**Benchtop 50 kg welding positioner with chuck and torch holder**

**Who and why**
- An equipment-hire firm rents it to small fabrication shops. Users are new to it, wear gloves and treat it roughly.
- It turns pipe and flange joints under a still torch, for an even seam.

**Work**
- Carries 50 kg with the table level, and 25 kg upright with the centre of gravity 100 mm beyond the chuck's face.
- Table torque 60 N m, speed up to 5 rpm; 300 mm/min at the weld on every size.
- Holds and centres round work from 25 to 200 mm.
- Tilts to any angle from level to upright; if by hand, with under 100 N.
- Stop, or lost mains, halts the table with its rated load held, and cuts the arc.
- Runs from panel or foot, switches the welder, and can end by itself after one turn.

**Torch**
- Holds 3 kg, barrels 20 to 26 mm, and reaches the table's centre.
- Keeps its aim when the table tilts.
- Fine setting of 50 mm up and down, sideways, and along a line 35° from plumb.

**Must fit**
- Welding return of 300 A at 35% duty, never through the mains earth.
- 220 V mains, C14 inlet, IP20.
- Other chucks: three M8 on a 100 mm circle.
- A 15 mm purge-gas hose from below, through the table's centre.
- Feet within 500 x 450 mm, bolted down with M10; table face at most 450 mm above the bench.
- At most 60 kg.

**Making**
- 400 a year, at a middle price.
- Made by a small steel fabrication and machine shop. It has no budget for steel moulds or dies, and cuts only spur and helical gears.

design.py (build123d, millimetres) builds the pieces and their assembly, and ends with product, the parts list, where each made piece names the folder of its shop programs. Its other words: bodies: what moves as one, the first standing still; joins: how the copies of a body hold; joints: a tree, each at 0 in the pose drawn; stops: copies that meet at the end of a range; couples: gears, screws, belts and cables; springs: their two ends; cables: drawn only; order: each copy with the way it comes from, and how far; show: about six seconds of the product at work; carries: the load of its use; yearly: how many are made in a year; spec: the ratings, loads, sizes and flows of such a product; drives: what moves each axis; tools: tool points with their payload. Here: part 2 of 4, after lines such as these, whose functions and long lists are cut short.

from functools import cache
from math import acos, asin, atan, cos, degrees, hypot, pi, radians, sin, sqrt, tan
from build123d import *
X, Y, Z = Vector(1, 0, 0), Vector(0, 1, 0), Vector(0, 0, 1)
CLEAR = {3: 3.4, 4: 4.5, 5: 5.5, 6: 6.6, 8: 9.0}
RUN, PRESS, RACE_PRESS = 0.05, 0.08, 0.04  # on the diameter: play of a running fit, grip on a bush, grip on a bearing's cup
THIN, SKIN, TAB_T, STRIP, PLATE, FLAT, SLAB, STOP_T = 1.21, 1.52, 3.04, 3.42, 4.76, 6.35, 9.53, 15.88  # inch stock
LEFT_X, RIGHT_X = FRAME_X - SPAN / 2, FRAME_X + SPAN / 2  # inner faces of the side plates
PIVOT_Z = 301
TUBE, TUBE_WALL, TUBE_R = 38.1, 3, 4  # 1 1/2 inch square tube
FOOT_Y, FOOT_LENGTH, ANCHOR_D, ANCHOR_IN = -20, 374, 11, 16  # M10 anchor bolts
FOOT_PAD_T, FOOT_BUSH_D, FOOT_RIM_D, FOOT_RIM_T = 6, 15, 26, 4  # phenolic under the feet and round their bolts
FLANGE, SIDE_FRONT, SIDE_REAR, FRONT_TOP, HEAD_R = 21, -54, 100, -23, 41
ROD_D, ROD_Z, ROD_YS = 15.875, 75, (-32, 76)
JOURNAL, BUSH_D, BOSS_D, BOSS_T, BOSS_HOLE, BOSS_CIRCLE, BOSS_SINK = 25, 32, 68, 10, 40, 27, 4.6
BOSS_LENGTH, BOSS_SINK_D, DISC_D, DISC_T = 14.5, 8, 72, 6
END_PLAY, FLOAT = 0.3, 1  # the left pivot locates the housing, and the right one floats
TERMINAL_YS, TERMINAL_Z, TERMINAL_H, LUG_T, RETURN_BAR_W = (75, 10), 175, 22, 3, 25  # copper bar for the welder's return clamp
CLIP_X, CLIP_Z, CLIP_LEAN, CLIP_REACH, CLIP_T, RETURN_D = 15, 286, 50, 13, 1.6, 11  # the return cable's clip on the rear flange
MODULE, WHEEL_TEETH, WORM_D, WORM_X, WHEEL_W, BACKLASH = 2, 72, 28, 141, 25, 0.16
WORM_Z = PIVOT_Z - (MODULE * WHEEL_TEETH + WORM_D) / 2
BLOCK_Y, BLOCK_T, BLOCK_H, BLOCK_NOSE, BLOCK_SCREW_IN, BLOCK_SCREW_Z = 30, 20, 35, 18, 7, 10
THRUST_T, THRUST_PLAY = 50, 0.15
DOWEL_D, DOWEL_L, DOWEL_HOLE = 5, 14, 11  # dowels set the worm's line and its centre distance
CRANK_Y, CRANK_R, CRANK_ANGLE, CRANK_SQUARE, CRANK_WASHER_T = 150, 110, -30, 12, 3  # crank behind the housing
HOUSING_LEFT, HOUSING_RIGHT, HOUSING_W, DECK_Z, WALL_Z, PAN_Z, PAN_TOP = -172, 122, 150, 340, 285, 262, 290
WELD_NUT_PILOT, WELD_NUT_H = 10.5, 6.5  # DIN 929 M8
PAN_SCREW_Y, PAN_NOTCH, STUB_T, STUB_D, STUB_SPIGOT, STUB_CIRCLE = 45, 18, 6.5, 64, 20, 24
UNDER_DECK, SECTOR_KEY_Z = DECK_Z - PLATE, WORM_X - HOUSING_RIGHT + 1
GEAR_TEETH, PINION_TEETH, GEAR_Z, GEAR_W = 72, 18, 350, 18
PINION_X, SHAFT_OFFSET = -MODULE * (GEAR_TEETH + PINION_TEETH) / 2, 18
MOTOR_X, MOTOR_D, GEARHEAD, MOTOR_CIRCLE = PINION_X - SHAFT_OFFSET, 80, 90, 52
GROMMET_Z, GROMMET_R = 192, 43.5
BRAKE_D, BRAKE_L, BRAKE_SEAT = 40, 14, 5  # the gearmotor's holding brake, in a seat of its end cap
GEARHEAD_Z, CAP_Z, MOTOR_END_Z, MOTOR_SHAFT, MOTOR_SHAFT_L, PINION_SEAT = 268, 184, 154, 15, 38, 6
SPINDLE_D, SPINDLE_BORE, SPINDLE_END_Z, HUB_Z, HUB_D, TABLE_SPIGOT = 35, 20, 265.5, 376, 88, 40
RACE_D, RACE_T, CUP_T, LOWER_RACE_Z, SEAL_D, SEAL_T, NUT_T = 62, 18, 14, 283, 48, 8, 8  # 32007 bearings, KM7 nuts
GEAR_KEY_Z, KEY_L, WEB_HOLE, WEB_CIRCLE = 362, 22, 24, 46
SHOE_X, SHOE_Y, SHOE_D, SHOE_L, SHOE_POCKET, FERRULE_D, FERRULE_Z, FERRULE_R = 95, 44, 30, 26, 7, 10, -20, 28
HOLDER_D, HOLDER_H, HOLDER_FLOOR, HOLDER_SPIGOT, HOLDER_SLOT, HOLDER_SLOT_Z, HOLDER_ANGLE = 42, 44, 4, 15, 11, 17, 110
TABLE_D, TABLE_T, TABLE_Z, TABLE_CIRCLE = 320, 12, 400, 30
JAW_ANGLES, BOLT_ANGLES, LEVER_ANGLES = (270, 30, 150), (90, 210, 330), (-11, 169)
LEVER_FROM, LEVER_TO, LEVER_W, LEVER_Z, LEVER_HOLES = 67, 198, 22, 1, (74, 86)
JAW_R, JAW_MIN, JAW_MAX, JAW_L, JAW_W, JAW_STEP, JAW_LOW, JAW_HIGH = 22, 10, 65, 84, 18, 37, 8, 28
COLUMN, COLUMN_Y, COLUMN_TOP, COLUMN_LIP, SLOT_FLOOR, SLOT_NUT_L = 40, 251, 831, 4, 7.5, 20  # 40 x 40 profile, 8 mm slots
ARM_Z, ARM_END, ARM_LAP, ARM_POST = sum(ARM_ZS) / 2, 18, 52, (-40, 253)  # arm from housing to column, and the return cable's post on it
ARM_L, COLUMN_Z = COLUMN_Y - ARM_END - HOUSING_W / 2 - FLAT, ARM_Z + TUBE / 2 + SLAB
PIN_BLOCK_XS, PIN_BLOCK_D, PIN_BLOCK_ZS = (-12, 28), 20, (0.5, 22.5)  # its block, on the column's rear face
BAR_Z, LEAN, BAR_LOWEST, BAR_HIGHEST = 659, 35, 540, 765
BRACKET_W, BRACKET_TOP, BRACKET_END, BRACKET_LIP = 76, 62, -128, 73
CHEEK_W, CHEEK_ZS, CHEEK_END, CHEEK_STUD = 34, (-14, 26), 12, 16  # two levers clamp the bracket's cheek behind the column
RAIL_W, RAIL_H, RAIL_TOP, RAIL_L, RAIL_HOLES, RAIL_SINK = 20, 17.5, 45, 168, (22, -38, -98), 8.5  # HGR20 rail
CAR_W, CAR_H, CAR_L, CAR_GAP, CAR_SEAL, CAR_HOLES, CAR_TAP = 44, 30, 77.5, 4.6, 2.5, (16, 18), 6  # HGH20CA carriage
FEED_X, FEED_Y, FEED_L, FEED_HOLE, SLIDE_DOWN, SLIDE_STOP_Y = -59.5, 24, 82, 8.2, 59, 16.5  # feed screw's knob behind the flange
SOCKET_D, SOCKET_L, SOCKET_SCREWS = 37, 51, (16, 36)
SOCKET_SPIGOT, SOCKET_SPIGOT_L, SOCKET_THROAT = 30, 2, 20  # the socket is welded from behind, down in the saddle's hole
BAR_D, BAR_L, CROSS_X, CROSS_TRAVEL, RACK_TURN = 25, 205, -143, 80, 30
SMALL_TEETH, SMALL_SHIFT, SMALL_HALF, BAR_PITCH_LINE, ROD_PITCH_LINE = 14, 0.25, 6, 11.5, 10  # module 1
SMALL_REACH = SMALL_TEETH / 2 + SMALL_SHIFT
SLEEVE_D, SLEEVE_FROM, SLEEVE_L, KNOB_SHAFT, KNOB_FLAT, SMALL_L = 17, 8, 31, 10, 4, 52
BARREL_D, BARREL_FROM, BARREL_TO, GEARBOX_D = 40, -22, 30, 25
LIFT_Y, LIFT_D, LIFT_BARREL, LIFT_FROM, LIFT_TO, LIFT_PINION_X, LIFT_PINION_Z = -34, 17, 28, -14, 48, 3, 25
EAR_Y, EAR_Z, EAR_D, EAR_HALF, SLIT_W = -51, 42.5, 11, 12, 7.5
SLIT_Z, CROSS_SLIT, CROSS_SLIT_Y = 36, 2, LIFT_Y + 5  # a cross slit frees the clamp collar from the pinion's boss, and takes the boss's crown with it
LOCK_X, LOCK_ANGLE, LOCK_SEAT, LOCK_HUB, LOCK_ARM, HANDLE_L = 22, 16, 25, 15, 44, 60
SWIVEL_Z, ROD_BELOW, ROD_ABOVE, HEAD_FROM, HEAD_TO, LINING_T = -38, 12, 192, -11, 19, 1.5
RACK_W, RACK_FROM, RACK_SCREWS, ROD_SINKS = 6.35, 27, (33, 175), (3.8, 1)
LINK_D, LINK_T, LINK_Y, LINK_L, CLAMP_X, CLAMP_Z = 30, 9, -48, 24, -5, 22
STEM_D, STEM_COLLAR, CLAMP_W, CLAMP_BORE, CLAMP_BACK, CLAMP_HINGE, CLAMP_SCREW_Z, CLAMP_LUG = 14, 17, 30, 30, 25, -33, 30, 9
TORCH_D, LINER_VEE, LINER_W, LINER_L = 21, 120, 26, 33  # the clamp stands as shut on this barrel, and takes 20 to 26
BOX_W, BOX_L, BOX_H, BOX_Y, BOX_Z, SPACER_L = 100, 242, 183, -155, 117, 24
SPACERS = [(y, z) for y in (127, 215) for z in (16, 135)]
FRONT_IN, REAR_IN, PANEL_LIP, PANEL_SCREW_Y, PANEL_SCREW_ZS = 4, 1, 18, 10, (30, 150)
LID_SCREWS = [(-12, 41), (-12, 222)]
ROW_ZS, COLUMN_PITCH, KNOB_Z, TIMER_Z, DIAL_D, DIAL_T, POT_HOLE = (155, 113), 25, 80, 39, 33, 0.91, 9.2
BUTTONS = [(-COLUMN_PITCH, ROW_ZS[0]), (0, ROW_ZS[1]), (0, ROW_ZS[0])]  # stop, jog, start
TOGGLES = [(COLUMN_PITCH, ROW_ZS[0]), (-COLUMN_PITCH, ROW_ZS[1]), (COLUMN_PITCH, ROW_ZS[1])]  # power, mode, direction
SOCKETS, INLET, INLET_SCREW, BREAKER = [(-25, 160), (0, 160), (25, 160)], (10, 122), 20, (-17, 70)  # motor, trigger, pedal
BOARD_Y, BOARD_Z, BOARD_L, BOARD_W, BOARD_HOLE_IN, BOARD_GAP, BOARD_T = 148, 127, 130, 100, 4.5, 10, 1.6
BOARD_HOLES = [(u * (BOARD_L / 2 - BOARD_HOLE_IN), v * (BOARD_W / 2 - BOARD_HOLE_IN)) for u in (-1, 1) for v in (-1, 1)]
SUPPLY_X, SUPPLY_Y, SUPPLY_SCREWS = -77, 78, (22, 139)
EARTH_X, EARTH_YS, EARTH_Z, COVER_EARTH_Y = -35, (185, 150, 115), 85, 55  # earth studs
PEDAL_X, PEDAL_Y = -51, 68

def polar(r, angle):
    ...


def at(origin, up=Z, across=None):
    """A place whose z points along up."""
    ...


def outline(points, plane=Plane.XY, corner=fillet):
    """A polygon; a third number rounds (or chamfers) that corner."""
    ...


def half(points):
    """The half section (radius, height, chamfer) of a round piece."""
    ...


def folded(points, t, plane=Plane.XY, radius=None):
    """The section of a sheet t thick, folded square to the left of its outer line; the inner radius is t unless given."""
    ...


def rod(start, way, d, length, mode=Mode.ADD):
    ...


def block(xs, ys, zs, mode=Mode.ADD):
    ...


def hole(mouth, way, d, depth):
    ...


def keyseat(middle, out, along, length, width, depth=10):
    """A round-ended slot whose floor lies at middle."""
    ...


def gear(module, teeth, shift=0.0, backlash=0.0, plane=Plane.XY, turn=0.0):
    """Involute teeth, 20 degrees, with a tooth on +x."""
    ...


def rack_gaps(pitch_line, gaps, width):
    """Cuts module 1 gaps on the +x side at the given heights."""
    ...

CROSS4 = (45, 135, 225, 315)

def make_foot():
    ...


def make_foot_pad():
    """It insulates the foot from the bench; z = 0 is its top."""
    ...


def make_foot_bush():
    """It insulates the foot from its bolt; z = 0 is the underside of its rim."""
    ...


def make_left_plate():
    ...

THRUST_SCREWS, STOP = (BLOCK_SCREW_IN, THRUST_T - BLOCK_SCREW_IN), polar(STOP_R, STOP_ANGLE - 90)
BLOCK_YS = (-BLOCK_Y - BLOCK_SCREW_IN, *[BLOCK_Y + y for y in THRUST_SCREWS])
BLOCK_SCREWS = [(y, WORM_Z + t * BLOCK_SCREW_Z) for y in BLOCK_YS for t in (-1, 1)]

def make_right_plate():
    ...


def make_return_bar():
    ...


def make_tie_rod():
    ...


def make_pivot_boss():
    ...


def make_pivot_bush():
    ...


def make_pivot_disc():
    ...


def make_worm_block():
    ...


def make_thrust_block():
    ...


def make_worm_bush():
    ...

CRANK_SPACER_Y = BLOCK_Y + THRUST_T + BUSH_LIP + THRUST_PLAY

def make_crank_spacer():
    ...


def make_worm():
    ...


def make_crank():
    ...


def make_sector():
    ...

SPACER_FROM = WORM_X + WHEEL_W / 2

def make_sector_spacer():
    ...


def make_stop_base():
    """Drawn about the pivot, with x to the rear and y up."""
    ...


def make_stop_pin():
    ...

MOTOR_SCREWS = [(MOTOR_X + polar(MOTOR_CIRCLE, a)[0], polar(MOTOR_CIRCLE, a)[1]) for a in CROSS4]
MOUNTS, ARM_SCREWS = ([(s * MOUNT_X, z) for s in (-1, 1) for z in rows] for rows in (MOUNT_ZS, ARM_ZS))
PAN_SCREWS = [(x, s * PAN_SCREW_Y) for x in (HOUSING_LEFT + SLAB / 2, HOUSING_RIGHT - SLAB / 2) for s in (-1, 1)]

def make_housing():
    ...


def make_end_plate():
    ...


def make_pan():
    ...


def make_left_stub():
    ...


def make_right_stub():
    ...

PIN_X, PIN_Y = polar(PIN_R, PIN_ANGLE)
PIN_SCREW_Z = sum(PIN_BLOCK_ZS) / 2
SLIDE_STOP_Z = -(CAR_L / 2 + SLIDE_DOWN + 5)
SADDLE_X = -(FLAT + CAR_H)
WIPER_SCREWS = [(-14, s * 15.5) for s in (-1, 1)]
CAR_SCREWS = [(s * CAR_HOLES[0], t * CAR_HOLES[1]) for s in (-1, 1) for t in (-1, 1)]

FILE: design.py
@cache
def make_socket():
    bore, throat, spigot = BAR_D / 2 + 0.025, SOCKET_THROAT / 2, SOCKET_SPIGOT / 2
    with BuildPart() as socket:
        revolve(half([(throat, -SOCKET_SPIGOT_L), (spigot, -SOCKET_SPIGOT_L, 0.3), (spigot, 0), (SOCKET_D / 2, 0), (SOCKET_D / 2, SOCKET_L, 0.5), (bore, SOCKET_L, 0.5), (bore, 0), (throat, 0)]), Axis.Z)
        for z in SOCKET_SCREWS:
            hole((0, 0, z), X, 6, SOCKET_D)
    return socket.part


BAR_X = -COLUMN / 2 + SADDLE_X - PLATE  # where the bar's end bears in the socket
BAR_MESH = BAR_X - CROSS_X
BAR_GAPS = [BAR_MESH + pi * k for k in range(-6, 39)]
GUIDE_W, GUIDE_FLOOR, GUIDE_SEAT = 5.1, 10, 22.3  # guide groove, and the seat of its screw


@cache
def make_cross_bar():
    r = (BAR_D - RUN) / 2
    with BuildPart() as bar:
        revolve(half([(0, 0), (r, 0, 0.5), (r, BAR_L, 0.5), (0, BAR_L)]), Axis.Z)
        rack_gaps(BAR_PITCH_LINE, BAR_GAPS, BAR_D)
        keyseat((-GUIDE_FLOOR, 0, BAR_MESH + CROSS_TRAVEL / 2), -X, Z, CROSS_TRAVEL + GUIDE_W, GUIDE_W)
    return bar.part


RACK_UP, WHEEL_WAY, LOCK_WAY = Vector(0, *polar(1, 90 + RACK_TURN)), Vector(0, *polar(1, RACK_TURN)), Vector(0, *polar(1, 180 - LOCK_ANGLE))
CROSS_PINION = RACK_UP * (BAR_PITCH_LINE + SMALL_REACH)
LIFT_PINION = Vector(LIFT_PINION_X, LIFT_Y - ROD_PITCH_LINE - SMALL_REACH, LIFT_PINION_Z)
WHEEL_BOSS, KNOB_BOSS, KEYWAY_W, KEYWAY_TO = 30, -16, RACK_W + 0.15, ROD_PITCH_LINE + 1.4


@cache
def cross_block_casting():
    with BuildPart() as casting:
        rod((BARREL_FROM, 0, 0), X, BARREL_D, BARREL_TO - BARREL_FROM)
        fillet(casting.edges().filter_by(GeomType.CIRCLE).sort_by(Axis.X)[0], 1.5)
        rod((0, LIFT_Y, LIFT_FROM), Z, LIFT_BARREL, LIFT_TO - LIFT_FROM)
        block((-9, 9), (LIFT_Y, 0), (-11, 11))
        rod(CROSS_PINION - WHEEL_WAY * 20, WHEEL_WAY, GEARBOX_D, 20 + WHEEL_BOSS)
        rod((KNOB_BOSS, LIFT_PINION.Y, LIFT_PINION_Z), X, GEARBOX_D, EAR_HALF - KNOB_BOSS)
        rod((-EAR_HALF, EAR_Y, EAR_Z), X, EAR_D, 2 * EAR_HALF)
        block((-EAR_HALF, EAR_HALF), (EAR_Y - 4, LIFT_Y), (LIFT_PINION_Z, EAR_Z))
        block((-EAR_HALF + 1, EAR_HALF - 1), (EAR_Y, LIFT_Y), (EAR_Z, LIFT_TO - 1))
        with Locations(at((0, 0, 0), LOCK_WAY, X)):
            block((0, BARREL_TO), (-8, 8), (0, LOCK_SEAT))
        rod((0, 0, 0), -RACK_UP, 11, GUIDE_SEAT)
    return casting.part


@cache
def make_cross_block():
    with BuildPart() as body:
        add(cross_block_casting())
        hole((BARREL_FROM, 0, 0), X, BAR_D, BARREL_TO - BARREL_FROM)
        hole((0, LIFT_Y, LIFT_FROM), Z, LIFT_D, LIFT_TO - LIFT_FROM)
        block((-KEYWAY_W / 2, KEYWAY_W / 2), (LIFT_Y - KEYWAY_TO, LIFT_Y), (LIFT_FROM, LIFT_TO), Mode.SUBTRACT)
        block((-SLIT_W / 2, SLIT_W / 2), (2 * LIFT_Y, LIFT_Y), (SLIT_Z, LIFT_TO), Mode.SUBTRACT)
        block((BARREL_FROM, BARREL_TO), (2 * LIFT_Y, CROSS_SLIT_Y), (SLIT_Z, SLIT_Z + CROSS_SLIT), Mode.SUBTRACT)
        with Locations(at(CROSS_PINION, WHEEL_WAY)):
            add(revolve(half([(0, -SLEEVE_FROM - 4.95), (SLEEVE_D / 2 - 0.25, -SLEEVE_FROM), (SLEEVE_D / 2, -SLEEVE_FROM), (SLEEVE_D / 2, WHEEL_BOSS), (0, WHEEL_BOSS)]), Axis.Z, mode=Mode.PRIVATE), mode=Mode.SUBTRACT)
        hole((KNOB_BOSS, LIFT_PINION.Y, LIFT_PINION_Z), X, SLEEVE_D, EAR_HALF - KNOB_BOSS)
        hole((0, EAR_Y, EAR_Z), X, CLEAR[5], EAR_HALF)
        hole((0, EAR_Y, EAR_Z), -X, 5, EAR_HALF)
        hole((LOCK_X, 0, 0), LOCK_WAY, 8, LOCK_SEAT)
        hole((0, 0, 0), -RACK_UP, 5, GUIDE_SEAT)
    return body.part


KNOB_FROM = SLEEVE_FROM + SLEEVE_L + 0.1


@cache
def small_pinion_blank():
    tip, r = SMALL_REACH + 1, (KNOB_SHAFT - RUN) / 2
    with BuildPart() as blank:
        revolve(half([(0, -SMALL_HALF), (tip, -SMALL_HALF), (tip, SMALL_HALF), (5.9, SMALL_HALF), (5.9, SLEEVE_FROM - 0.1), (r, SLEEVE_FROM - 0.1), (r, SMALL_L, 0.5), (0, SMALL_L)]), Axis.Z)
    return blank.part


@cache
def make_small_pinion():
    with BuildPart() as pinion:
        extrude(gear(1, SMALL_TEETH, SMALL_SHIFT, 0.1), SMALL_L, both=True)
        add(small_pinion_blank(), mode=Mode.INTERSECT)
        block((-KNOB_SHAFT, -KNOB_FLAT), (-KNOB_SHAFT, KNOB_SHAFT), (KNOB_FROM, SMALL_L), Mode.SUBTRACT)
    return pinion.part


@cache
def make_sleeve():
    r = (SLEEVE_D - RUN) / 2
    with BuildPart() as sleeve:
        revolve(half([(KNOB_SHAFT / 2, 0), (r, 0, 0.5), (r, SLEEVE_L, 0.5), (KNOB_SHAFT / 2, SLEEVE_L)]), Axis.Z)
    return sleeve.part


KNOB_D, KNOB_T, KNOB_SCREW_Z = 38, 13, 6.5
WHEEL_D, WHEEL_HUB, WHEEL_RIM, WHEEL_T, WHEEL_DISH, WHEEL_SCREW_Z = 50, 20, 8, 17, 5, 4.2


def flutes(d, count, height):
    with PolarLocations(d / 2 + 2.5, count, 180 / count):
        Cylinder(4.5, 2 * height, mode=Mode.SUBTRACT)


@cache
def lift_knob_blank():
    with BuildPart() as blank:
        revolve(half([(KNOB_SHAFT / 2, 0), (KNOB_D / 2, 0, 1), (KNOB_D / 2, KNOB_T, 1.5), (KNOB_SHAFT / 2, KNOB_T)]), Axis.Z)
    return blank.part


@cache
def make_lift_knob():
    with BuildPart() as knob:
        add(lift_knob_blank())
        flutes(KNOB_D, 8, KNOB_T)
        hole((0, 0, KNOB_SCREW_Z), -X, 5, KNOB_D)
    return knob.part


@cache
def handwheel_blank():
    with BuildPart() as blank:
        revolve(half([(KNOB_SHAFT / 2, 0), (WHEEL_HUB / 2, 0, 0.5), (WHEEL_HUB / 2, WHEEL_RIM), (WHEEL_D / 2, WHEEL_RIM, 0.5), (WHEEL_D / 2, WHEEL_T, 1.5), (KNOB_SHAFT / 2, WHEEL_T)]), Axis.Z)
    return blank.part


@cache
def make_handwheel():
    with BuildPart() as wheel:
        add(handwheel_blank())
        with BuildSketch(Plane.XY.offset(WHEEL_RIM)):
            Circle(WHEEL_D / 2 - 4.5)
            Circle(WHEEL_HUB / 2, mode=Mode.SUBTRACT)
        extrude(amount=WHEEL_DISH, mode=Mode.SUBTRACT)
        flutes(WHEEL_D, 10, WHEEL_T)
        hole((0, 0, WHEEL_SCREW_Z), -X, 5, WHEEL_HUB / 2)
    return wheel.part


RACK_BACK, GROOVE_W, GROOVE_FROM, SWIVEL_HOLE = ROD_PITCH_LINE + 1 - RACK_W, RACK_W + 0.05, RACK_FROM - 3.5, 8.2
RACK_GAPS = [LIFT_PINION_Z - SWIVEL_Z + pi * k for k in range(-7, 41)]


@cache
def make_lift_rod():
    """z = 0 is the swivel; the rack lies toward +x."""
    r = (LIFT_D - RUN) / 2
    with BuildPart() as lift:
        revolve(half([(0, -ROD_BELOW), (r, -ROD_BELOW, 0.5), (r, ROD_ABOVE, 0.5), (0, ROD_ABOVE)]), Axis.Z)
        keyseat((RACK_BACK, 0, ROD_ABOVE), X, Z, 2 * (ROD_ABOVE - GROOVE_FROM), GROOVE_W)
        hole((0, -LIFT_D / 2, 0), Y, SWIVEL_HOLE, LIFT_D)
        for z, sink in zip(RACK_SCREWS, ROD_SINKS):
            hole((-LIFT_D / 2, 0, z), X, CLEAR[3], LIFT_D)
            hole((-LIFT_D / 2, 0, z), X, 6, sink)
    return lift.part


@cache
def make_lift_rack():
    with BuildPart() as rack:
        block((RACK_BACK, RACK_BACK + RACK_W), (-RACK_W / 2, RACK_W / 2), (RACK_FROM, ROD_ABOVE))
        rack_gaps(ROD_PITCH_LINE, RACK_GAPS, RACK_W)
        for z in RACK_SCREWS:
            hole((RACK_BACK, 0, z), X, 3, RACK_W)
    return rack.part


STEM_Y, LINK_X = LINK_Y + LINK_L / 2, HEAD_FROM - LINING_T - LINK_T
PINCH_X, PINCH_Z, PINCH_TOP, PINCH_SLIT = CLAMP_X + 11, CLAMP_Z + 13.5, CLAMP_Z + 20, 1.5


@cache
def link_unslit():
    """Its neck falls away under the stem's collar."""
    low, back = CLAMP_Z - 12, LINK_Y + LINK_L
    with BuildPart() as link:
        with BuildSketch(Plane.YZ.offset(LINK_X)):
            Circle(LINK_D / 2)
            add(outline([polar(LINK_D / 2, 97), (back, low + 2, 5), (back, PINCH_TOP, 3), (LINK_Y, PINCH_TOP, 3), (LINK_Y, low - 1, 3), polar(LINK_D / 2, 240), (0, 0)]))
        extrude(amount=LINK_T)
        with BuildSketch(Plane.YZ.offset(LINK_X)), Locations((STEM_Y, (low + PINCH_TOP) / 2)):
            RectangleRounded(LINK_L, PINCH_TOP - low, 3)
        extrude(amount=PINCH_X - LINK_X)
        hole((LINK_X, 0, 0), X, SWIVEL_HOLE, LINK_T)
        hole((CLAMP_X, LINK_Y, CLAMP_Z), Y, STEM_D, LINK_L)
    return link.part


@cache
def make_link():
    with BuildPart() as link:
        add(link_unslit())
        block((CLAMP_X - PINCH_SLIT / 2, CLAMP_X + PINCH_SLIT / 2), (LINK_Y, LINK_Y + LINK_L), (CLAMP_Z, PINCH_TOP), Mode.SUBTRACT)
        hole((CLAMP_X, STEM_Y, PINCH_Z), -X, 5, CLAMP_X - LINK_X)
        hole((CLAMP_X, STEM_Y, PINCH_Z), X, CLEAR[5], PINCH_X - CLAMP_X)
    return link.part


@cache
def make_swivel_head():
    """The lift rod passes through it along x. The screw's head bears on the link, so a sagging torch draws it tighter."""
    r = LINK_D / 2
    with BuildPart() as head:
        revolve(half([(SWIVEL_HOLE / 2, HEAD_FROM), (r, HEAD_FROM, 0.5), (r, HEAD_TO, 2), (4, HEAD_TO), (4, 0), (SWIVEL_HOLE / 2, 0)]), Axis.Z)
        hole((-r, 0, 0), X, LIFT_D, LINK_D)
    return head.part


STEM_SPIGOT, STEM_PIN_Y = 10, 5


@cache
def make_stem():
    r, spigot, length = (STEM_D - 0.03) / 2, (STEM_SPIGOT - 0.03) / 2, LINK_L + 0.2
    with BuildPart() as stem:
        revolve(half([(0, -9.5), (spigot, -9.5, 0.5), (spigot, 0), (r, 0, 0.5), (r, length), (STEM_COLLAR / 2, length), (STEM_COLLAR / 2, length + 3, 0.5), (0, length + 3)]), Axis.Z)
        hole((-r, 0, -STEM_PIN_Y), X, 3, STEM_D)
    return stem.part


TONGUE, CLAMP_WAIST, HINGE_HOLE = 11, -24, 5.2


def clamp_half(s, back):
    """Half of the torch clamp, on the s * y side of its bore, with its lug and hinge eye."""
    with BuildPart() as piece:
        with BuildSketch(Plane.YZ):
            add(outline([(s * y, *z) for y, *z in [(1.5, CLAMP_SCREW_Z + 7, 1), (CLAMP_LUG, CLAMP_SCREW_Z + 7, 3), (CLAMP_LUG, 21, 4), (back, 14, 3), (back, -14, 3), (8, CLAMP_WAIST, 4), (8, CLAMP_HINGE - 7, 4), (-6, CLAMP_HINGE - 7, 4), (-6, CLAMP_HINGE + 5.5, 4), (1.5, CLAMP_HINGE + 5.5, 3.3)]]))
            Circle(CLAMP_BORE / 2, mode=Mode.SUBTRACT)
        extrude(amount=CLAMP_W / 2, both=True)
    return piece.part


@cache
def make_clamp_base():
    with BuildPart() as base:
        add(clamp_half(1, CLAMP_BACK))
        for s in (-1, 1):
            block((s * (TONGUE / 2 - 0.1), s * CLAMP_W), (-CLAMP_W, CLAMP_W), (CLAMP_WAIST, 2 * CLAMP_HINGE), Mode.SUBTRACT)
        hole((-CLAMP_W, 0, CLAMP_HINGE), X, 5, 2 * CLAMP_W)
        hole((0, 0, CLAMP_SCREW_Z), Y, 6, CLAMP_LUG)
        hole((0, 0, 0), Y, STEM_SPIGOT, CLAMP_BACK)
        hole((-CLAMP_W, CLAMP_BACK - STEM_PIN_Y, 0), X, 3, 2 * CLAMP_W)
    return base.part


@cache
def make_clamp_jaw():
    with BuildPart() as jaw:
        add(clamp_half(-1, 20))
        block((-TONGUE / 2, TONGUE / 2), (-CLAMP_W, CLAMP_W), (CLAMP_WAIST, 2 * CLAMP_HINGE), Mode.SUBTRACT)
        hole((-CLAMP_W, 0, CLAMP_HINGE), X, HINGE_HOLE, 2 * CLAMP_W)
        block((-CLEAR[6] / 2, CLEAR[6] / 2), (-CLAMP_W, 0), (CLAMP_SCREW_Z - CLEAR[6] / 2, 2 * CLAMP_SCREW_Z), Mode.SUBTRACT)
    return jaw.part


@cache
def make_liner():
    """A half shell with a V seat, bonded into each half of the clamp; it insulates the torch."""
    apex, w = TORCH_D / 2 / sin(radians(LINER_VEE / 2)), LINER_W / 2
    lip = apex - w / tan(radians(LINER_VEE / 2))
    with BuildPart() as liner:
        with BuildSketch():
            add(outline([(-w, lip), (0, apex, 7), (w, lip), (w, CLAMP_BORE), (-w, CLAMP_BORE)]))
            Circle((CLAMP_BORE - RUN) / 2, mode=Mode.INTERSECT)
        extrude(amount=LINER_L / 2, both=True)
    return liner.part


# ---------------------------------------------------------------- control box
PILOT, PASS = 2.3, 3.2  # holes for 2.9 tapping screws
PANEL_SCREWS = [(y, z) for y in (FRONT_IN + PANEL_SCREW_Y, BOX_L - REAR_IN - PANEL_SCREW_Y) for z in PANEL_SCREW_ZS]
PANEL_HALF = BOX_W / 2 - THIN


@cache
def make_box_spacer():
    """It insulates the earthed box from the frame, so that no welding current reaches the earth core."""
    with BuildPart() as spacer:
        revolve(half([(3, 0), (6, 0, 0.5), (6, SPACER_L, 0.5), (3, SPACER_L)]), Axis.Z)
    return spacer.part


@cache
def make_case():
    top = BOX_H - THIN
    with BuildPart() as case:
        extrude(folded([(THIN + 1.5 - BOX_W, 0), (0, 0), (0, top), (-22, top)], THIN, Plane.XZ), -BOX_L)
        for y, z in SPACERS:
            hole((0, y, z), -X, CLEAR[6], THIN)
        for u, v in BOARD_HOLES:
            hole((0, BOARD_Y + u, BOARD_Z + v), -X, 4.2, THIN)
        for y, z in PANEL_SCREWS:
            hole((0, y, z), -X, PASS, THIN)
        for x, y in LID_SCREWS:
            hole((x, y, top), -Z, PILOT, THIN)
        for y in SUPPLY_SCREWS:
            hole((SUPPLY_X, SUPPLY_Y + y, 0), Z, CLEAR[3], THIN)
        for y in EARTH_YS:
            hole((EARTH_X, y, 0), Z, 4, THIN)
    return case.part


@cache
def make_cover():
    with BuildPart() as cover:
        extrude(folded([(0, BOX_H), (-BOX_W, BOX_H), (-BOX_W, 0)], THIN, Plane.XZ), -BOX_L)
        for x, y in LID_SCREWS:
            hole((x, y, BOX_H), -Z, PASS, THIN)
        for y, z in PANEL_SCREWS:
            hole((-BOX_W, y, z), X, PASS, THIN)
        hole((-BOX_W, COVER_EARTH_Y, EARTH_Z), X, 4, THIN)
        with BuildSketch(Plane.YZ.offset(-BOX_W)):  # vents
            with Locations((155, 30), (155, 140)), GridLocations(10, 1, 10, 1):
                SlotOverall(30, 3, rotation=90)
        extrude(amount=THIN, mode=Mode.SUBTRACT)
    return cover.part


def panel(s):
    """An end panel whose face lies on y = 0, with an earth stud in its lip at s * x."""
    low, top = 2 * THIN + 0.1, BOX_H - 3 * THIN - 0.1
    with BuildPart() as sheet:
        extrude(folded([(-PANEL_HALF, PANEL_LIP), (-PANEL_HALF, 0), (PANEL_HALF, 0), (PANEL_HALF, PANEL_LIP)], THIN, Plane.XY.offset(low)), top - low)
        for z in PANEL_SCREW_ZS:
            hole((-BOX_W, PANEL_SCREW_Y, z), X, PILOT, 2 * BOX_W)
        hole((s * PANEL_HALF, PANEL_SCREW_Y, EARTH_Z), -s * X, 4, THIN)
    return sheet.part


@cache
def make_front_panel():
    with BuildPart() as front:
        add(panel(1))
        for x, z in BUTTONS + TOGGLES:
            hole((x, 0, z), Y, 12.2, THIN)
        hole((0, 0, KNOB_Z), Y, POT_HOLE, THIN)
        block((-22.6, 22.6), (0, THIN), (TIMER_Z - 22.6, TIMER_Z + 22.6), Mode.SUBTRACT)  # DIN 48 x 48 timer: 45 x 45 cutout
    return front.part


@cache
def make_rear_panel():
    with BuildPart() as rear:
        add(panel(-1))
        for x, z in SOCKETS:
            hole((x, 0, z), Y, 16.2, THIN)  # GX16 sockets
        hole((BREAKER[0], 0, BREAKER[1]), Y, 12.2, THIN)
        block((INLET[0] - 13.75, INLET[0] + 13.75), (0, THIN), (INLET[1] - 10, INLET[1] + 10), Mode.SUBTRACT)  # IEC 60320 C14 inlet
        for s in (-1, 1):
            hole((INLET[0] + s * INLET_SCREW, 0, INLET[1]), Y, PILOT, THIN)
    return rear.part


TICKS, TICK_FROM, TICK_TO = [-60 + 15 * k for k in range(21)], 13, 15.5


@cache
def make_dial():
    with BuildPart() as dial:
        revolve(half([(POT_HOLE / 2, 0), (DIAL_D / 2, 0), (DIAL_D / 2, DIAL_T), (POT_HOLE / 2, DIAL_T)]), Axis.Z)
        with PolarLocations(0, len(TICKS), TICKS[0], TICKS[-1] - TICKS[0], endpoint=True):
            block((TICK_FROM, TICK_TO), (-0.15, 0.15), (DIAL_T - 0.3, DIAL_T), Mode.SUBTRACT)
    return dial.part


@cache
def make_speed_board():
    with BuildPart() as board:
        with BuildSketch():
            Rectangle(BOARD_L, BOARD_W)
            with Locations(*BOARD_HOLES):
                Circle(1.6, mode=Mode.SUBTRACT)
        extrude(amount=BOARD_T)
    return board.part


# ---------------------------------------------------------------- bought parts
KEY_SIZE = {3: 2.5, 4: 3, 5: 4, 6: 5, 8: 6}
HEAD_D = {3: 5.5, 4: 7, 5: 8.5, 6: 10, 8: 13}


def hexagon(z, flats, height, mode=Mode.ADD):
    with BuildSketch(Plane.XY.offset(z)) as six:
        RegularPolygon(flats / 2, 6, major_radius=False)
    extrude(six.sketch, height, mode=mode)


@cache
def make_cap_screw(d, length):
    with BuildPart() as screw:
        revolve(half([(0, -length), (d / 2, -length, 0.1 * d), (d / 2, 0), (HEAD_D[d] / 2, 0), (HEAD_D[d] / 2, d, 0.09 * d), (0, d)]), Axis.Z)
        hexagon(d, KEY_SIZE[d], -0.55 * d, Mode.SUBTRACT)
    return screw.part


@cache
def make_sunk_screw(d, length):
    with BuildPart() as screw:
        revolve(half([(0, -length), (d / 2, -length, 0.1 * d), (d / 2, -0.62 * d), (1.12 * d, 0), (0, 0)]), Axis.Z)
        hexagon(0, KEY_SIZE[d - 1 if d < 8 else 6], -0.44 * d, Mode.SUBTRACT)
    return screw.part


@cache
def make_round_screw(d, length, head, height, point=0.4):
    """Button, pan and tapping screws."""
    with BuildPart() as screw:
        revolve(half([(0, -length), (d / 2, -length, point), (d / 2, 0), (head / 2, 0), (head / 2, 0.35 * height), (0.28 * head, height), (0, height)]), Axis.Z)
        hexagon(height, 0.37 * head, -0.6 * height, Mode.SUBTRACT)
    return screw.part


@cache
def make_set_screw(d, length):
    with BuildPart() as screw:
        revolve(half([(0, -length), (d / 2, -length, 0.6), (d / 2, 0), (0, 0)]), Axis.Z)
        hexagon(0, d / 2, -3, Mode.SUBTRACT)
    return screw.part


@cache
def make_nut(d, flats, height, collar=0.0):
    with BuildPart() as nut:
        hexagon(0, flats, height)
        rod((0, 0, 0), Z, flats - 1, height + collar)
        hole((0, 0, 0), Z, d, height + collar)
    return nut.part


@cache
def make_weld_nut():
    with BuildPart() as nut:
        hexagon(0, 14, WELD_NUT_H)
        rod((0, 0, 0), -Z, WELD_NUT_PILOT - 0.1, 0.8)
        hole((0, 0, WELD_NUT_H), -Z, 8, 2 * WELD_NUT_H)
    return nut.part


@cache
def make_ring(bore, outside, height):
    """Washers, standoffs, seals, spring pins and springs."""
    with BuildPart() as ring:
        revolve(half([(bore / 2, 0), (outside / 2, 0), (outside / 2, height), (bore / 2, height)]), Axis.Z)
    return ring.part


@cache
def make_dowel(d, length):
    with BuildPart() as pin:
        revolve(half([(0, 0), (d / 2, 0, 0.1 * d), (d / 2, length, 0.1 * d), (0, length)]), Axis.Z)
    return pin.part


@cache
def make_key(width, height):
    with BuildPart() as key:
        with BuildSketch():
            SlotOverall(KEY_L - 0.1, width - 0.02)
        extrude(amount=height)
    return key.part


@cache
def make_wing_screw(d, length):
    span, height = 2.55 * d, 2.5 * d
    with BuildPart() as screw:
        revolve(half([(0, -length), (d / 2, -length, 0.1 * d), (d / 2, 0), (d, 0), (0.75 * d, 1.3 * d), (0, 1.3 * d)]), Axis.Z)
        for s in (-1, 1):
            extrude(outline([(s * x, *z) for x, *z in [(0.5 * d, 0.3 * d), (0.9 * d, 0.3 * d), (span, 0.6 * height, 2), (span, height, 3), (1.3 * d, height, 2), (0.5 * d, 1.2 * d)]], Plane.XZ), 0.2 * d, both=True)
    return screw.part


@cache
def make_clamp_lever(length):
    """Its handle lifts off a serration, and is set to any angle."""
    with BuildPart() as lever:
        revolve(half([(0, -length), (4, -length, 0.8), (4, 0), (6.75, 0), (6.75, 6.5), (8.75, 6.5), (8, 31, 2), (0, 31)]), Axis.Z)
        extrude(outline([(0, 14), (62, 38, 2), (63, 45, 3), (0, 28)], Plane.XZ), 5, both=True)
    return lever.part


LOCK_COLLAR, LOCK_CORE = (LOCK_SEAT + 4, LOCK_SEAT + 10), 9


@cache
def make_lock_screw():
    """The stud of an indexable tension lever; z is counted from the bar's axis. Its flat point bears beside the teeth."""
    tip, (low, top) = (BAR_D - RUN) / 2, LOCK_COLLAR
    with BuildPart() as screw:
        revolve(half([(0, tip), (2.25, tip), (4, tip + 2), (4, low), (6.75, low, 0.5), (6.75, top), (LOCK_CORE / 2, top), (LOCK_CORE / 2, LOCK_ARM + 7, 0.5), (0, LOCK_ARM + 7)]), Axis.Z)
    return screw.part


@cache
def make_lock_handle():
    """It lifts off the stud's serration and drops back in steps of 15 degrees, so it clamps within its free arc however the threads start."""
    ball, neck, root, low = 6.75, 3.6, 5, LOCK_COLLAR[1]
    with BuildPart() as handle:
        revolve(half([(0, low), (LOCK_HUB / 2, low, 0.5), (LOCK_HUB / 2, LOCK_ARM + 8, 1), (0, LOCK_ARM + 8)]), Axis.Z)
        with BuildSketch(Plane.XZ.shift_origin((0, 0, LOCK_ARM))):
            with BuildLine():
                under = HANDLE_L - sqrt(ball ** 2 - neck ** 2)
                Polyline((HANDLE_L + ball, 0), (0, 0), (0, root), (21, root), (under, neck))
                ThreePointArc((under, neck), (HANDLE_L, ball), (HANDLE_L + ball, 0))
            make_face()
        revolve(axis=Axis((0, 0, LOCK_ARM), X))
        hole((0, 0, low), Z, LOCK_CORE, LOCK_HUB + 5)
    return handle.part


@cache
def make_slot_nut(d):
    """For 8 mm slots; z = 0 bears under the lips."""
    with BuildPart() as nut:
        extrude(outline([(-8, 0), (-3.95, 0), (-3.95, 2.5), (3.95, 2.5), (3.95, 0), (8, 0), (8, -3), (5, -6), (-5, -6), (-8, -3)], Plane.YZ), SLOT_NUT_L / 2, both=True)
        hole((0, 0, -6), Z, d, 9)
    return nut.part


@cache
def make_crank_grip():
    with BuildPart() as grip:
        revolve(half([(0, -9), (4, -9, 0.8), (4, 0), (7, 0), (7, 10), (10.5, 36), (9, 58, 3), (0, 58)]), Axis.Z)
    return grip.part


@cache
def make_bearing_cup():
    with BuildPart() as cup:
        revolve(half([(25.2, 0), (RACE_D / 2, 0, 0.5), (RACE_D / 2, CUP_T), (29.2, CUP_T)]), Axis.Z)
    return cup.part


@cache
def make_bearing_cone():
    with BuildPart() as cone:
        revolve(half([(SPINDLE_D / 2, 0), (21, 0), (21, 1.4), (25.58, 1.4), (29.18, CUP_T), (24.5, 16), (24.5, RACE_T), (SPINDLE_D / 2, RACE_T, 0.5)]), Axis.Z)
    return cone.part


@cache
def make_lock_nut():
    with BuildPart() as nut:
        revolve(half([(SPINDLE_D / 2, 0), (26, 0), (26, NUT_T - 2.3), (22, NUT_T), (SPINDLE_D / 2, NUT_T)]), Axis.Z)
        with PolarLocations(26, 4):
            Box(4, 5, 2 * NUT_T, mode=Mode.SUBTRACT)
    return nut.part

@cache
def make_gearmotor():
    """z = 0 is the mounting face, at the output shaft."""
    with BuildPart() as motor:
        with BuildSketch(), Locations((-SHAFT_OFFSET, 0)):
            RectangleRounded(GEARHEAD, GEARHEAD, 6)
        extrude(amount=GEARHEAD_Z - UNDER_DECK)
        rod((-SHAFT_OFFSET, 0, CAP_Z - UNDER_DECK), Z, MOTOR_D, GEARHEAD_Z - CAP_Z)
        rod((0, 0, 0), Z, 34, 4)
        rod((-SHAFT_OFFSET, 0, GROMMET_Z - UNDER_DECK), -X, 13, GROMMET_R)
        hole((0, 0, 4), -Z, 20.06, 34)
        for x, y in MOTOR_SCREWS:
            hole((x - PINION_X, y, 0), -Z, 6, 16)
    return motor.part


CARBON_Z, CARBON_D = 14, 19


@cache
def make_motor_cap():
    with BuildPart() as cap:
        revolve(half([(0, 0), (MOTOR_D / 2, 0, 1.5), (MOTOR_D / 2, CAP_Z - MOTOR_END_Z), (0, CAP_Z - MOTOR_END_Z)]), Axis.Z)
        for s in (-1, 1):
            hole((0, s * (MOTOR_D / 2 - 6), CARBON_Z), s * Y, CARBON_D, 6)
        hole((0, 0, 0), Z, BRAKE_D, BRAKE_SEAT)
    return cap.part


@cache
def make_motor_brake():
    """It comes fitted to the gearmotor: springs grip a disc on the armature's tail until its coil is fed. Its two leads leave with the motor's."""
    with BuildPart() as brake:
        revolve(half([(0, -BRAKE_L), (BRAKE_D / 2, -BRAKE_L, 1.5), (BRAKE_D / 2, 0), (0, 0)]), Axis.Z)
    return brake.part


@cache
def make_carbon_cap():
    with BuildPart() as cap:
        revolve(half([(0, 0), (CARBON_D / 2, 0), (CARBON_D / 2, 8, 1), (0, 8)]), Axis.Z)
        block((-CARBON_D, CARBON_D), (-0.8, 0.8), (6.5, 8), Mode.SUBTRACT)
    return cap.part


MOTOR_KEY_Z = 22


@cache
def make_motor_shaft():
    with BuildPart() as shaft:
        revolve(half([(0, -30), (10, -30), (10, PINION_SEAT), (MOTOR_SHAFT / 2, PINION_SEAT), (MOTOR_SHAFT / 2, MOTOR_SHAFT_L, 0.5), (0, MOTOR_SHAFT_L)]), Axis.Z)
        keyseat((MOTOR_SHAFT / 2 - 3, 0, MOTOR_KEY_Z), X, Z, KEY_L, 5)
        hole((0, 0, MOTOR_SHAFT_L), -Z, 5, 12)
    return shaft.part


@cache
def make_return_shoe():
    """A copper-graphite brush; z = 0 rubs on the table."""
    r = SHOE_D / 2 - 0.1
    with BuildPart() as shoe:
        revolve(half([(0, SHOE_POCKET - SHOE_L), (9.25, SHOE_POCKET - SHOE_L), (9.25, -SHOE_L), (r, -SHOE_L, 1), (r, 0, 1), (0, 0)]), Axis.Z)
        rod((r - 3, 0, FERRULE_Z), X, FERRULE_D, FERRULE_R - r + 3)
    return shoe.part


CLIP_D = RETURN_D + 2 * CLIP_T


@cache
def make_cable_clip():
    """z = 0 lies on the flange, and the cable runs along y."""
    with BuildPart() as clip:
        block((-5.5, CLIP_REACH), (-6, 6), (0, CLIP_T))
        rod((CLIP_REACH, -6, CLIP_D / 2 + 0.2), Y, CLIP_D, 12)
        hole((CLIP_REACH, -6, CLIP_D / 2 + 0.2), Y, RETURN_D, 12)
        hole((0, 0, 0), Z, CLEAR[5], CLIP_T)
    return clip.part


LUG_L, LUG_AXIS = 42, 6.5


@cache
def make_lug():
    with BuildPart() as lug:
        with BuildSketch():
            Circle(11.5)
            Rectangle(24, 13, align=(Align.MIN, Align.CENTER))
            Circle(4.2, mode=Mode.SUBTRACT)
        extrude(amount=LUG_T)
        rod((20, 0, LUG_AXIS), X, 12, LUG_L - 20)
    return lug.part


EARTH_LUG_L, EARTH_LUG_T, EARTH_WASHER_T = 16, 0.8, 0.8


@cache
def make_earth_lug():
    with BuildPart() as lug:
        with BuildSketch():
            Circle(4)
            Rectangle(8, 4, align=(Align.MIN, Align.CENTER))
            Circle(2.15, mode=Mode.SUBTRACT)
        extrude(amount=EARTH_LUG_T)
        rod((7, 0, 2.4), X, 4.4, EARTH_LUG_L - 7)
    return lug.part


@cache
def make_post():
    with BuildPart() as post:
        revolve(half([(0, 0), (11, 0), (12.5, 5), (12.5, TERMINAL_H - 5), (11, TERMINAL_H), (0, TERMINAL_H)]), Axis.Z)
        hole((0, 0, 0), Z, 8, 9.8)
        hole((0, 0, TERMINAL_H), -Z, 8, 9.8)
    return post.part


def rail_section(gap):
    w, h = RAIL_W / 2 + gap, RAIL_H + gap
    side = [(0, w), (-4, w), (-7, w - 3), (-10, w - 3), (-13, w), (2.5 - h, w), (-h, w - 2.5)]
    return outline([*side, *[(x, -y) for x, y in side[::-1]]])


@cache
def make_rail():
    with BuildPart() as rail:
        extrude(Pos(0, 0, RAIL_TOP - RAIL_L) * rail_section(0), RAIL_L)
        for z in RAIL_HOLES:
            hole((0, 0, z), -X, 6, RAIL_H)
            hole((-RAIL_H, 0, z), X, 9.5, RAIL_SINK)
    return rail.part


@cache
def make_carriage():
    end = CAR_L / 2 - CAR_SEAL
    with BuildPart() as carriage:
        block((-CAR_GAP, -CAR_H), (-CAR_W / 2, CAR_W / 2), (-25, 25))
        block((-CAR_GAP, 1 - CAR_H), (0.5 - CAR_W / 2, CAR_W / 2 - 0.5), (-end, end))
        extrude(rail_section(0.03), CAR_L, both=True, mode=Mode.SUBTRACT)
        for y, z in CAR_SCREWS:
            hole((-CAR_H, y, z), X, 5, CAR_TAP)
        for x, y in WIPER_SCREWS:
            for s in (-1, 1):
                hole((x, y, s * end), -s * Z, 3, 7)
    return carriage.part


@cache
def make_wiper():
    with BuildPart() as wiper:
        block((-CAR_GAP, 1 - CAR_H), (0.5 - CAR_W / 2, CAR_W / 2 - 0.5), (0, CAR_SEAL))
        extrude(rail_section(0.03), CAR_SEAL, mode=Mode.SUBTRACT)
        hole((6 - CAR_H, 0, 0), Z, 5, CAR_SEAL)
        for x, y in WIPER_SCREWS:
            hole((x, y, 0), Z, CLEAR[3], CAR_SEAL)
    return wiper.part


# Panel parts: z = 0 is the panel's face, and z points out of the box.
NUT_H = 2.5


@cache
def make_button():
    with BuildPart() as button:
        revolve(half([(0, -26), (5, -26), (5, -12), (6, -12), (6, 0), (8, 0), (8, 5, 1), (5.6, 5), (5.6, 1), (0, 1)]), Axis.Z)
    return button.part


@cache
def make_button_cap():
    with BuildPart() as cap:
        revolve(half([(0, 1), (5.55, 1), (5.55, 10, 1), (0, 10)]), Axis.Z)
    return cap.part


@cache
def make_toggle():
    with BuildPart() as toggle:
        block((-9, 9), (-14, 14), (-THIN, -THIN - 24))
        rod((0, 0, -THIN), Z, 12, 10)
        with Locations(at((0, 0, 7), (0, 0.15, 1))):
            Cone(1.8, 2.8, 17, align=(Align.CENTER, Align.CENTER, Align.MIN))
    return toggle.part


@cache
def make_pot():
    with BuildPart() as pot:
        revolve(half([(0, -14), (12, -14), (12, -THIN), (4.5, -THIN), (4.5, 6), (3.03, 6), (3.03, -5), (0, -5)]), Axis.Z)
    return pot.part


@cache
def make_pot_shaft():
    with BuildPart() as shaft:
        rod((0, 0, -5), Z, 6, 21)
    return shaft.part


@cache
def make_speed_knob():
    with BuildPart() as knob:
        revolve(half([(9.5, 1.5), (12.5, 1.5), (12.5, 4), (10.5, 6), (9.5, 18, 1.5), (0, 18), (0, 16), (3, 16), (3, 7), (8, 7), (9.5, 4)]), Axis.Z)
        with PolarLocations(12, 6), Locations((0, 0, 13)):
            Cylinder(3, 14, mode=Mode.SUBTRACT)
    return knob.part


@cache
def make_knob_cap():
    with BuildPart() as cap:
        revolve(half([(0, 18), (7, 18), (7, 18.6, 0.3), (0, 18.6)]), Axis.Z)
    return cap.part


TIMER_FRONT, TIMER_DEPTH = 13, 68


@cache
def make_timer():
    with BuildPart() as timer:
        block((-24, 24), (-24, 24), (0, TIMER_FRONT))
        fillet(timer.edges().filter_by(Axis.Z), 2)
        block((-22.4, 22.4), (-22.4, 22.4), (-TIMER_DEPTH, 0))
        block((-21.5, 21.5), (-21.5, 21.5), (TIMER_FRONT - 1.5, TIMER_FRONT), Mode.SUBTRACT)
        block((-15.5, 15.5), (7, 18), (TIMER_FRONT - 3, TIMER_FRONT), Mode.SUBTRACT)
        block((-17, 17), (-16, 1), (TIMER_FRONT - 4, TIMER_FRONT), Mode.SUBTRACT)
    return timer.part


@cache
def make_timer_display():
    with BuildPart() as display:
        block((-15.5, 15.5), (7, 18), (TIMER_FRONT - 3, TIMER_FRONT - 1.5))
    return display.part


@cache
def make_timer_keys():
    with BuildPart() as keys:
        block((-17, 17), (-16, 1), (TIMER_FRONT - 4, TIMER_FRONT - 2.5))
        with Locations((0, -7.5, TIMER_FRONT - 1.5)), GridLocations(6.5, 11, 5, 2):
            Box(4, 2.5, 2)
    return keys.part


@cache
def make_timer_cover():
    with BuildPart() as cover:
        with BuildSketch(Plane.XY.offset(2)):
            RectangleRounded(50.4, 50.4, 3.2)
        extrude(amount=TIMER_FRONT + 1)
        with BuildSketch(Plane.XY.offset(2)):
            RectangleRounded(48, 48, 2)
        extrude(amount=TIMER_FRONT - 0.2, mode=Mode.SUBTRACT)
    return cover.part


@cache
def make_timer_clip():
    with BuildPart() as clip:
        block((-25.5, 25.5), (-25.5, 25.5), (-THIN - 10, -THIN))
        block((-22.4, 22.4), (-22.4, 22.4), (-TIMER_DEPTH, 0), Mode.SUBTRACT)
    return clip.part


@cache
def make_socket_gx():
    with BuildPart() as socket:
        revolve(half([(0, -13), (6, -13), (6, -8), (8, -8), (8, 0), (9.5, 0), (9.5, 1.5), (8, 1.5), (8, 7), (6, 7), (6, 1), (0, 1)]), Axis.Z)
    return socket.part


PLUG_L = 36


@cache
def make_plug_gx():
    with BuildPart() as plug:
        revolve(half([(0, 1), (5.9, 1), (5.9, 7), (8, 7), (8, 2.5), (9.3, 2.5), (9.3, 12), (7.5, 12), (7.5, 26), (5.5, 30), (5.5, PLUG_L), (0, PLUG_L)]), Axis.Z)
    return plug.part


@cache
def make_inlet():
    with BuildPart() as inlet:
        extrude(outline([(-28, 0, 4), (-15, -11), (15, -11), (28, 0, 4), (15, 11), (-15, 11)]), 3)
        block((-13.5, 13.5), (-9.75, 9.75), (-20, 0))
        block((-12, 12), (-8, 8), (-13, 3), Mode.SUBTRACT)
        for x, y in ((-7, -2), (0, 2), (7, -2)):
            block((x - 1, x + 1), (y - 2, y + 2), (-13, 0))
        for s in (-1, 1):
            hole((s * INLET_SCREW, 0, 0), Z, PASS, 3)
    return inlet.part


@cache
def make_breaker():
    with BuildPart() as breaker:
        block((-7, 7), (-14, 14), (-THIN - 22, -THIN))
        rod((0, 0, -THIN), Z, 12, 10)
        rod((0, 0, 0), Z, 7, 13)
    return breaker.part


SUPPLY_L, SUPPLY_W, SUPPLY_H = 159, 30, 97


@cache
def make_supply():
    with BuildPart() as supply:
        block((-SUPPLY_W / 2, SUPPLY_W / 2), (0, SUPPLY_L), (0, SUPPLY_H))
        block((0, SUPPLY_W), (0, 14), (5, SUPPLY_H - 5), Mode.SUBTRACT)
        for y in SUPPLY_SCREWS:
            hole((0, y, 0), Z, 3, 6)
    return supply.part


@cache
def make_pedal_base():
    with BuildPart() as base:
        extrude(outline([(3, 0), (100, 0), (100, 18), (3, 12)], Plane.YZ), 29, both=True)
        rod((0, 100, 9), Y, 10, 14)
    return base.part


@cache
def make_pedal_tread():
    with BuildPart() as tread:
        extrude(outline([(0, 10), (98, 4), (98, 22, 3), (0, 28, 3)], Plane.YZ), 33, both=True)
        extrude(outline([(2.5, 0), (100, 0), (100, 18), (2.5, 25)], Plane.YZ), 29, both=True, mode=Mode.SUBTRACT)
        extrude(outline([(5, 26.7), (92, 21.4), (92, 30), (5, 30)], Plane.YZ), 29, both=True, mode=Mode.SUBTRACT)
    return tread.part


# ---------------------------------------------------------------- places
CRADLE, CHUCK, BOX = Pos(0, 0, PIVOT_Z), Pos(0, 0, TABLE_Z), Pos(LEFT_X - PLATE - SPACER_L, BOX_Y, BOX_Z)
FEET = [Pos(x, FOOT_Y, FOOT_PAD_T) for x in (LEFT_X - FLANGE / 2, RIGHT_X + FLANGE / 2)]  # undersides of the feet, on their pads
OUTER = [(LEFT_X - PLATE, -X), (RIGHT_X + PLATE, X)]  # outer faces of the side plates
BOSSES = [at((x, 0, PIVOT_Z), out, Y) * Pos(0, 0, -PLATE - BOSS_T) for x, out in OUTER]
DISCS = [at((x, 0, PIVOT_Z), out) * Pos(0, 0, play) for (x, out), play in zip(OUTER, (END_PLAY, FLOAT))]
STUBS = [at((HOUSING_LEFT, 0, PIVOT_Z), -X, -Z), at((HOUSING_RIGHT, 0, PIVOT_Z), X, -Z)]
BLOCKS = [at((WORM_X, s * BLOCK_Y, WORM_Z), s * Y, X) for s in (-1, 1)]
WORM = at((WORM_X, 0, WORM_Z), Y, Z)
CRANK = WORM * Pos(0, 0, CRANK_Y) * Rot(0, 0, CRANK_ANGLE)
POSTS = [*[at((RIGHT_X + PLATE, y, TERMINAL_Z), X, Y) for y in TERMINAL_YS], at((ARM_POST[0], HOUSING_W / 2 + FLAT, ARM_POST[1]), Y, X)]  # two under the bar, one on the arm
POST_LUGS = [POSTS[0] * Pos(0, 0, TERMINAL_H + TAB_T) * Rot(0, 0, 65), POSTS[2] * Pos(0, 0, TERMINAL_H + LUG_T)]
CLIP = at((RIGHT_X + CLIP_X, SIDE_REAR, CLIP_Z), Y, X) * Rot(0, 0, -CLIP_LEAN)
RACES = [Pos(0, 0, DECK_Z - RACE_T), at((0, 0, LOWER_RACE_Z + RACE_T), -Z)]
MOTOR, MOTOR_CAP = Pos(PINION_X, 0, UNDER_DECK), Pos(MOTOR_X, 0, MOTOR_END_Z)
DRIVE = MOTOR * Rot(0, 0, 180 / PINION_TEETH)
HOLDER = Pos(SHOE_X, SHOE_Y, DECK_Z) * Rot(0, 0, HOLDER_ANGLE)
SHOE, SHOE_LUG = HOLDER * Pos(0, 0, TABLE_Z - TABLE_T - DECK_Z), POST_LUGS[1] * Rot(0, 0, -90) * Rot(180, 0, 0)
SPRING_L = SHOE.position.Z - SHOE_L + SHOE_POCKET - DECK_Z - HOLDER_FLOOR
SHOE_WEAR = SHOE.position.Z + FERRULE_Z - FERRULE_D / 2 - DECK_Z - HOLDER_SLOT_Z
JAWS = [CHUCK * Rot(0, 0, a) * Pos(JAW_R, 0, 0) for a in JAW_ANGLES]
LEVERS = [CHUCK * Rot(0, 0, a) * Pos(0, 0, LEVER_Z) for a in LEVER_ANGLES]
COLUMN_BACK, COLUMN_FOOT = COLUMN_Y + COLUMN / 2, Pos(0, COLUMN_Y, COLUMN_Z)
PIN_NUT, COLUMN_PIN = COLUMN_FOOT * at((0, COLUMN / 2 - COLUMN_LIP, PIN_SCREW_Z), Y, Z), COLUMN_FOOT * Pos(PIN_X, PIN_Y, PIN_BLOCK_ZS[1])
SLIDE = Pos(-COLUMN / 2, COLUMN_Y, BAR_Z) * Rot(-LEAN, 0, 0)
HEIGHT_STOP = at((0, COLUMN_BACK - COLUMN_LIP, BAR_LOWEST + CHEEK_ZS[0] - SLOT_NUT_L), Y, Z)  # in the rear slot
SLIDE_UP = Vector(0, *polar(1, 90 - LEAN))
RAIL, SADDLE, FEED = SLIDE * Pos(-FLAT, 0, 0), SLIDE * Pos(SADDLE_X, 0, 0), SLIDE * Pos(FEED_X, FEED_Y, BRACKET_TOP)
SLIDE_STOP = RAIL * at((0, SLIDE_STOP_Y, SLIDE_STOP_Z), -X)
SOCKET = SADDLE * at((-PLATE, 0, 0), -X, -Z)
CROSS = Pos(CROSS_X, COLUMN_Y, BAR_Z)
PINIONS = [CROSS * at(CROSS_PINION, WHEEL_WAY, -RACK_UP), CROSS * at(LIFT_PINION, -X, Y)]
LOCK = CROSS * at((LOCK_X, 0, 0), LOCK_WAY, X)
SWIVEL = CROSS * Pos(0, LIFT_Y, SWIVEL_Z)
LIFT = SWIVEL * Rot(0, 0, -90)
CLAMP = SWIVEL * Pos(CLAMP_X, LINK_Y - CLAMP_BACK, CLAMP_Z)
FRONT, REAR = BOX * Pos(-BOX_W / 2, FRONT_IN, 0), BOX * Pos(-BOX_W / 2, BOX_L - REAR_IN, 0) * Rot(0, 0, 180)
BOARD = BOX * at((-BOARD_GAP, BOARD_Y, BOARD_Z), -X, -Y)
SUPPLY, PEDAL = BOX * Pos(SUPPLY_X, SUPPLY_Y, THIN), BOX * Pos(PEDAL_X, PEDAL_Y, BOX_H)
BEHIND = Pos(0, 0, -THIN) * Rot(180, 0, 0)  # a nut on a panel's back
EARTHS = [*[BOX * at((EARTH_X, y, 0), Z, way) for y, way in zip(EARTH_YS, (Y, -X, -Y))], BOX * at((-BOX_W, COVER_EARTH_Y, EARTH_Z), X, -Z),
          FRONT * at((PANEL_HALF, PANEL_SCREW_Y, EARTH_Z), -X, Y), REAR * at((-PANEL_HALF, PANEL_SCREW_Y, EARTH_Z), X, Y)]  # three on the case; cover, front, rear
EARTH_LUGS = [p * Pos(0, 0, THIN + EARTH_WASHER_T) for p in EARTHS]


def on(end_panel, x, z):
    return end_panel * at((x, 0, z), -Y, X)


POT, TIMER = on(FRONT, 0, KNOB_Z), on(FRONT, 0, TIMER_Z)

if __name__ == "__main__":
    tapping = make_round_screw(2.9, 6.5, 5.5, 2.4, 1.1)
    pan_m3 = make_round_screw(3, 6, 5.6, 2.4)
    panel_nut = make_nut(12, 15, NUT_H)
    assembly = Compound(children=[
        *[p * Pos(0, 0, TUBE / 2) * make_foot() for p in FEET],  # Foot
        *[p * make_foot_pad() for p in FEET],  # Foot pad
        *[p * Pos(0, s * (FOOT_LENGTH / 2 - ANCHOR_IN), TUBE_WALL) * make_foot_bush() for p in FEET for s in (-1, 1)],  # Foot bush
        Pos(LEFT_X, 0, PIVOT_Z) * make_left_plate(),  # Left plate-1
        Pos(RIGHT_X, 0, PIVOT_Z) * make_right_plate(),  # Right plate-1
        *[at((LEFT_X, y, ROD_Z), X) * make_tie_rod() for y in ROD_YS],  # Tie rod
        *[at((x, y, ROD_Z), out) * make_cap_screw(8, 20) for x, out in OUTER for y in ROD_YS],  # Rod screw
        *[p * make_pivot_boss() for p in BOSSES],  # Pivot boss
        *[p * make_pivot_bush() for p in BOSSES],  # Pivot bush
        *[p * at((*polar(BOSS_CIRCLE, a), BOSS_SINK), -Z) * make_cap_screw(4, 10) for p in BOSSES for a in CROSS4],  # Boss screw
        *[p * make_pivot_disc() for p in DISCS],  # Pivot disc
        *[p * Pos(0, 0, DISC_T) * make_ring(8.4, 16, 1.6) for p in DISCS],  # Disc washer
        *[p * Pos(0, 0, DISC_T + 1.6) * make_ring(8.1, 14.8, 2) for p in DISCS],  # Spring washer
        *[p * Pos(0, 0, DISC_T + 3.6) * make_cap_screw(8, 20) for p in DISCS],  # Disc screw
        BLOCKS[0] * make_worm_block(),  # Worm block-1
        BLOCKS[1] * make_thrust_block(),  # Thrust block-1
        *[p * make_worm_bush() for p in (*BLOCKS, BLOCKS[1] * at((0, 0, THRUST_T), -Z))],  # Worm bush
        *[at((RIGHT_X + PLATE, y, z), X) * make_cap_screw(6, 16) for y, z in BLOCK_SCREWS],  # Block screw
        *[at((RIGHT_X + PLATE, y, WORM_Z), -X) * make_dowel(DOWEL_D, DOWEL_L) for y in BLOCK_YS],  # Block dowel
        WORM * make_worm(),  # Worm-1
        WORM * Pos(0, 0, CRANK_SPACER_Y) * make_crank_spacer(),  # Crank spacer-1
        CRANK * make_crank(),  # Crank-1
        CRANK * Pos(CRANK_R, 0, SLAB) * make_crank_grip(),  # Crank grip-1
        CRANK * Pos(0, 0, SLAB) * make_ring(6.6, 22, CRANK_WASHER_T),  # Crank washer-1
        CRANK * Pos(0, 0, SLAB + CRANK_WASHER_T) * make_cap_screw(6, 12),  # Crank screw-1
        at((RIGHT_X - STOP_T, 0, PIVOT_Z), X, Y) * make_stop_base(),  # Stop base-1
        CRADLE * at((RIGHT_X - STOP_T, *STOP), X) * make_stop_pin(),  # Stop pin-1
        *[p * make_post() for p in POSTS],  # Return post
        *[p * at((0, 0, -t), -Z) * make_cap_screw(8, 14) for p, t in zip(POSTS, (PLATE, PLATE, FLAT))],  # Post screw
        POSTS[0] * Pos(0, 0, TERMINAL_H) * make_return_bar(),  # Return bar-1
        POSTS[1] * Pos(0, 0, TERMINAL_H + TAB_T) * make_cap_screw(8, 12),  # Bar screw-1
        *[p * make_lug() for p in POST_LUGS],  # Post lug
        *[p * Pos(0, 0, LUG_T) * make_cap_screw(8, 14) for p in POST_LUGS],  # Lug screw
        CLIP * make_cable_clip(),  # Cable clip-1
        CLIP * Pos(0, 0, CLIP_T) * make_round_screw(5, 6, 9.5, 2.75),  # Clip screw-1

        CRADLE * make_housing(),  # Housing-1
        *[at((x, 0, PIVOT_Z), X, Y) * make_end_plate() for x in (HOUSING_LEFT, HOUSING_RIGHT - SLAB)],  # End plate
        *[at((x, HOUSING_W / 2 - PLATE, z), -Y, X) * make_weld_nut() for x, z in ARM_SCREWS],  # Arm nut
        CRADLE * make_pan(),  # Pan-1
        *[at((x, y, PAN_Z), -Z) * make_round_screw(4, 10, 7.6, 2.2) for x, y in PAN_SCREWS],  # Pan screw
        STUBS[0] * make_left_stub(),  # Left stub-1
        STUBS[1] * make_right_stub(),  # Right stub-1
        *[p * Pos(*polar(STUB_CIRCLE, a), STUB_T) * make_sunk_screw(6, 16) for p in STUBS for a in CROSS4],  # Stub screw
        STUBS[1] * at((JOURNAL / 2 - 4, 0, SECTOR_KEY_Z), X, Z) * make_key(8, 7),  # Sector key-1
        at((WORM_X, 0, PIVOT_Z), X, -Z) * make_sector(),  # Sector-1
        at((SPACER_FROM, 0, PIVOT_Z), X) * make_sector_spacer(),  # Sector spacer-1
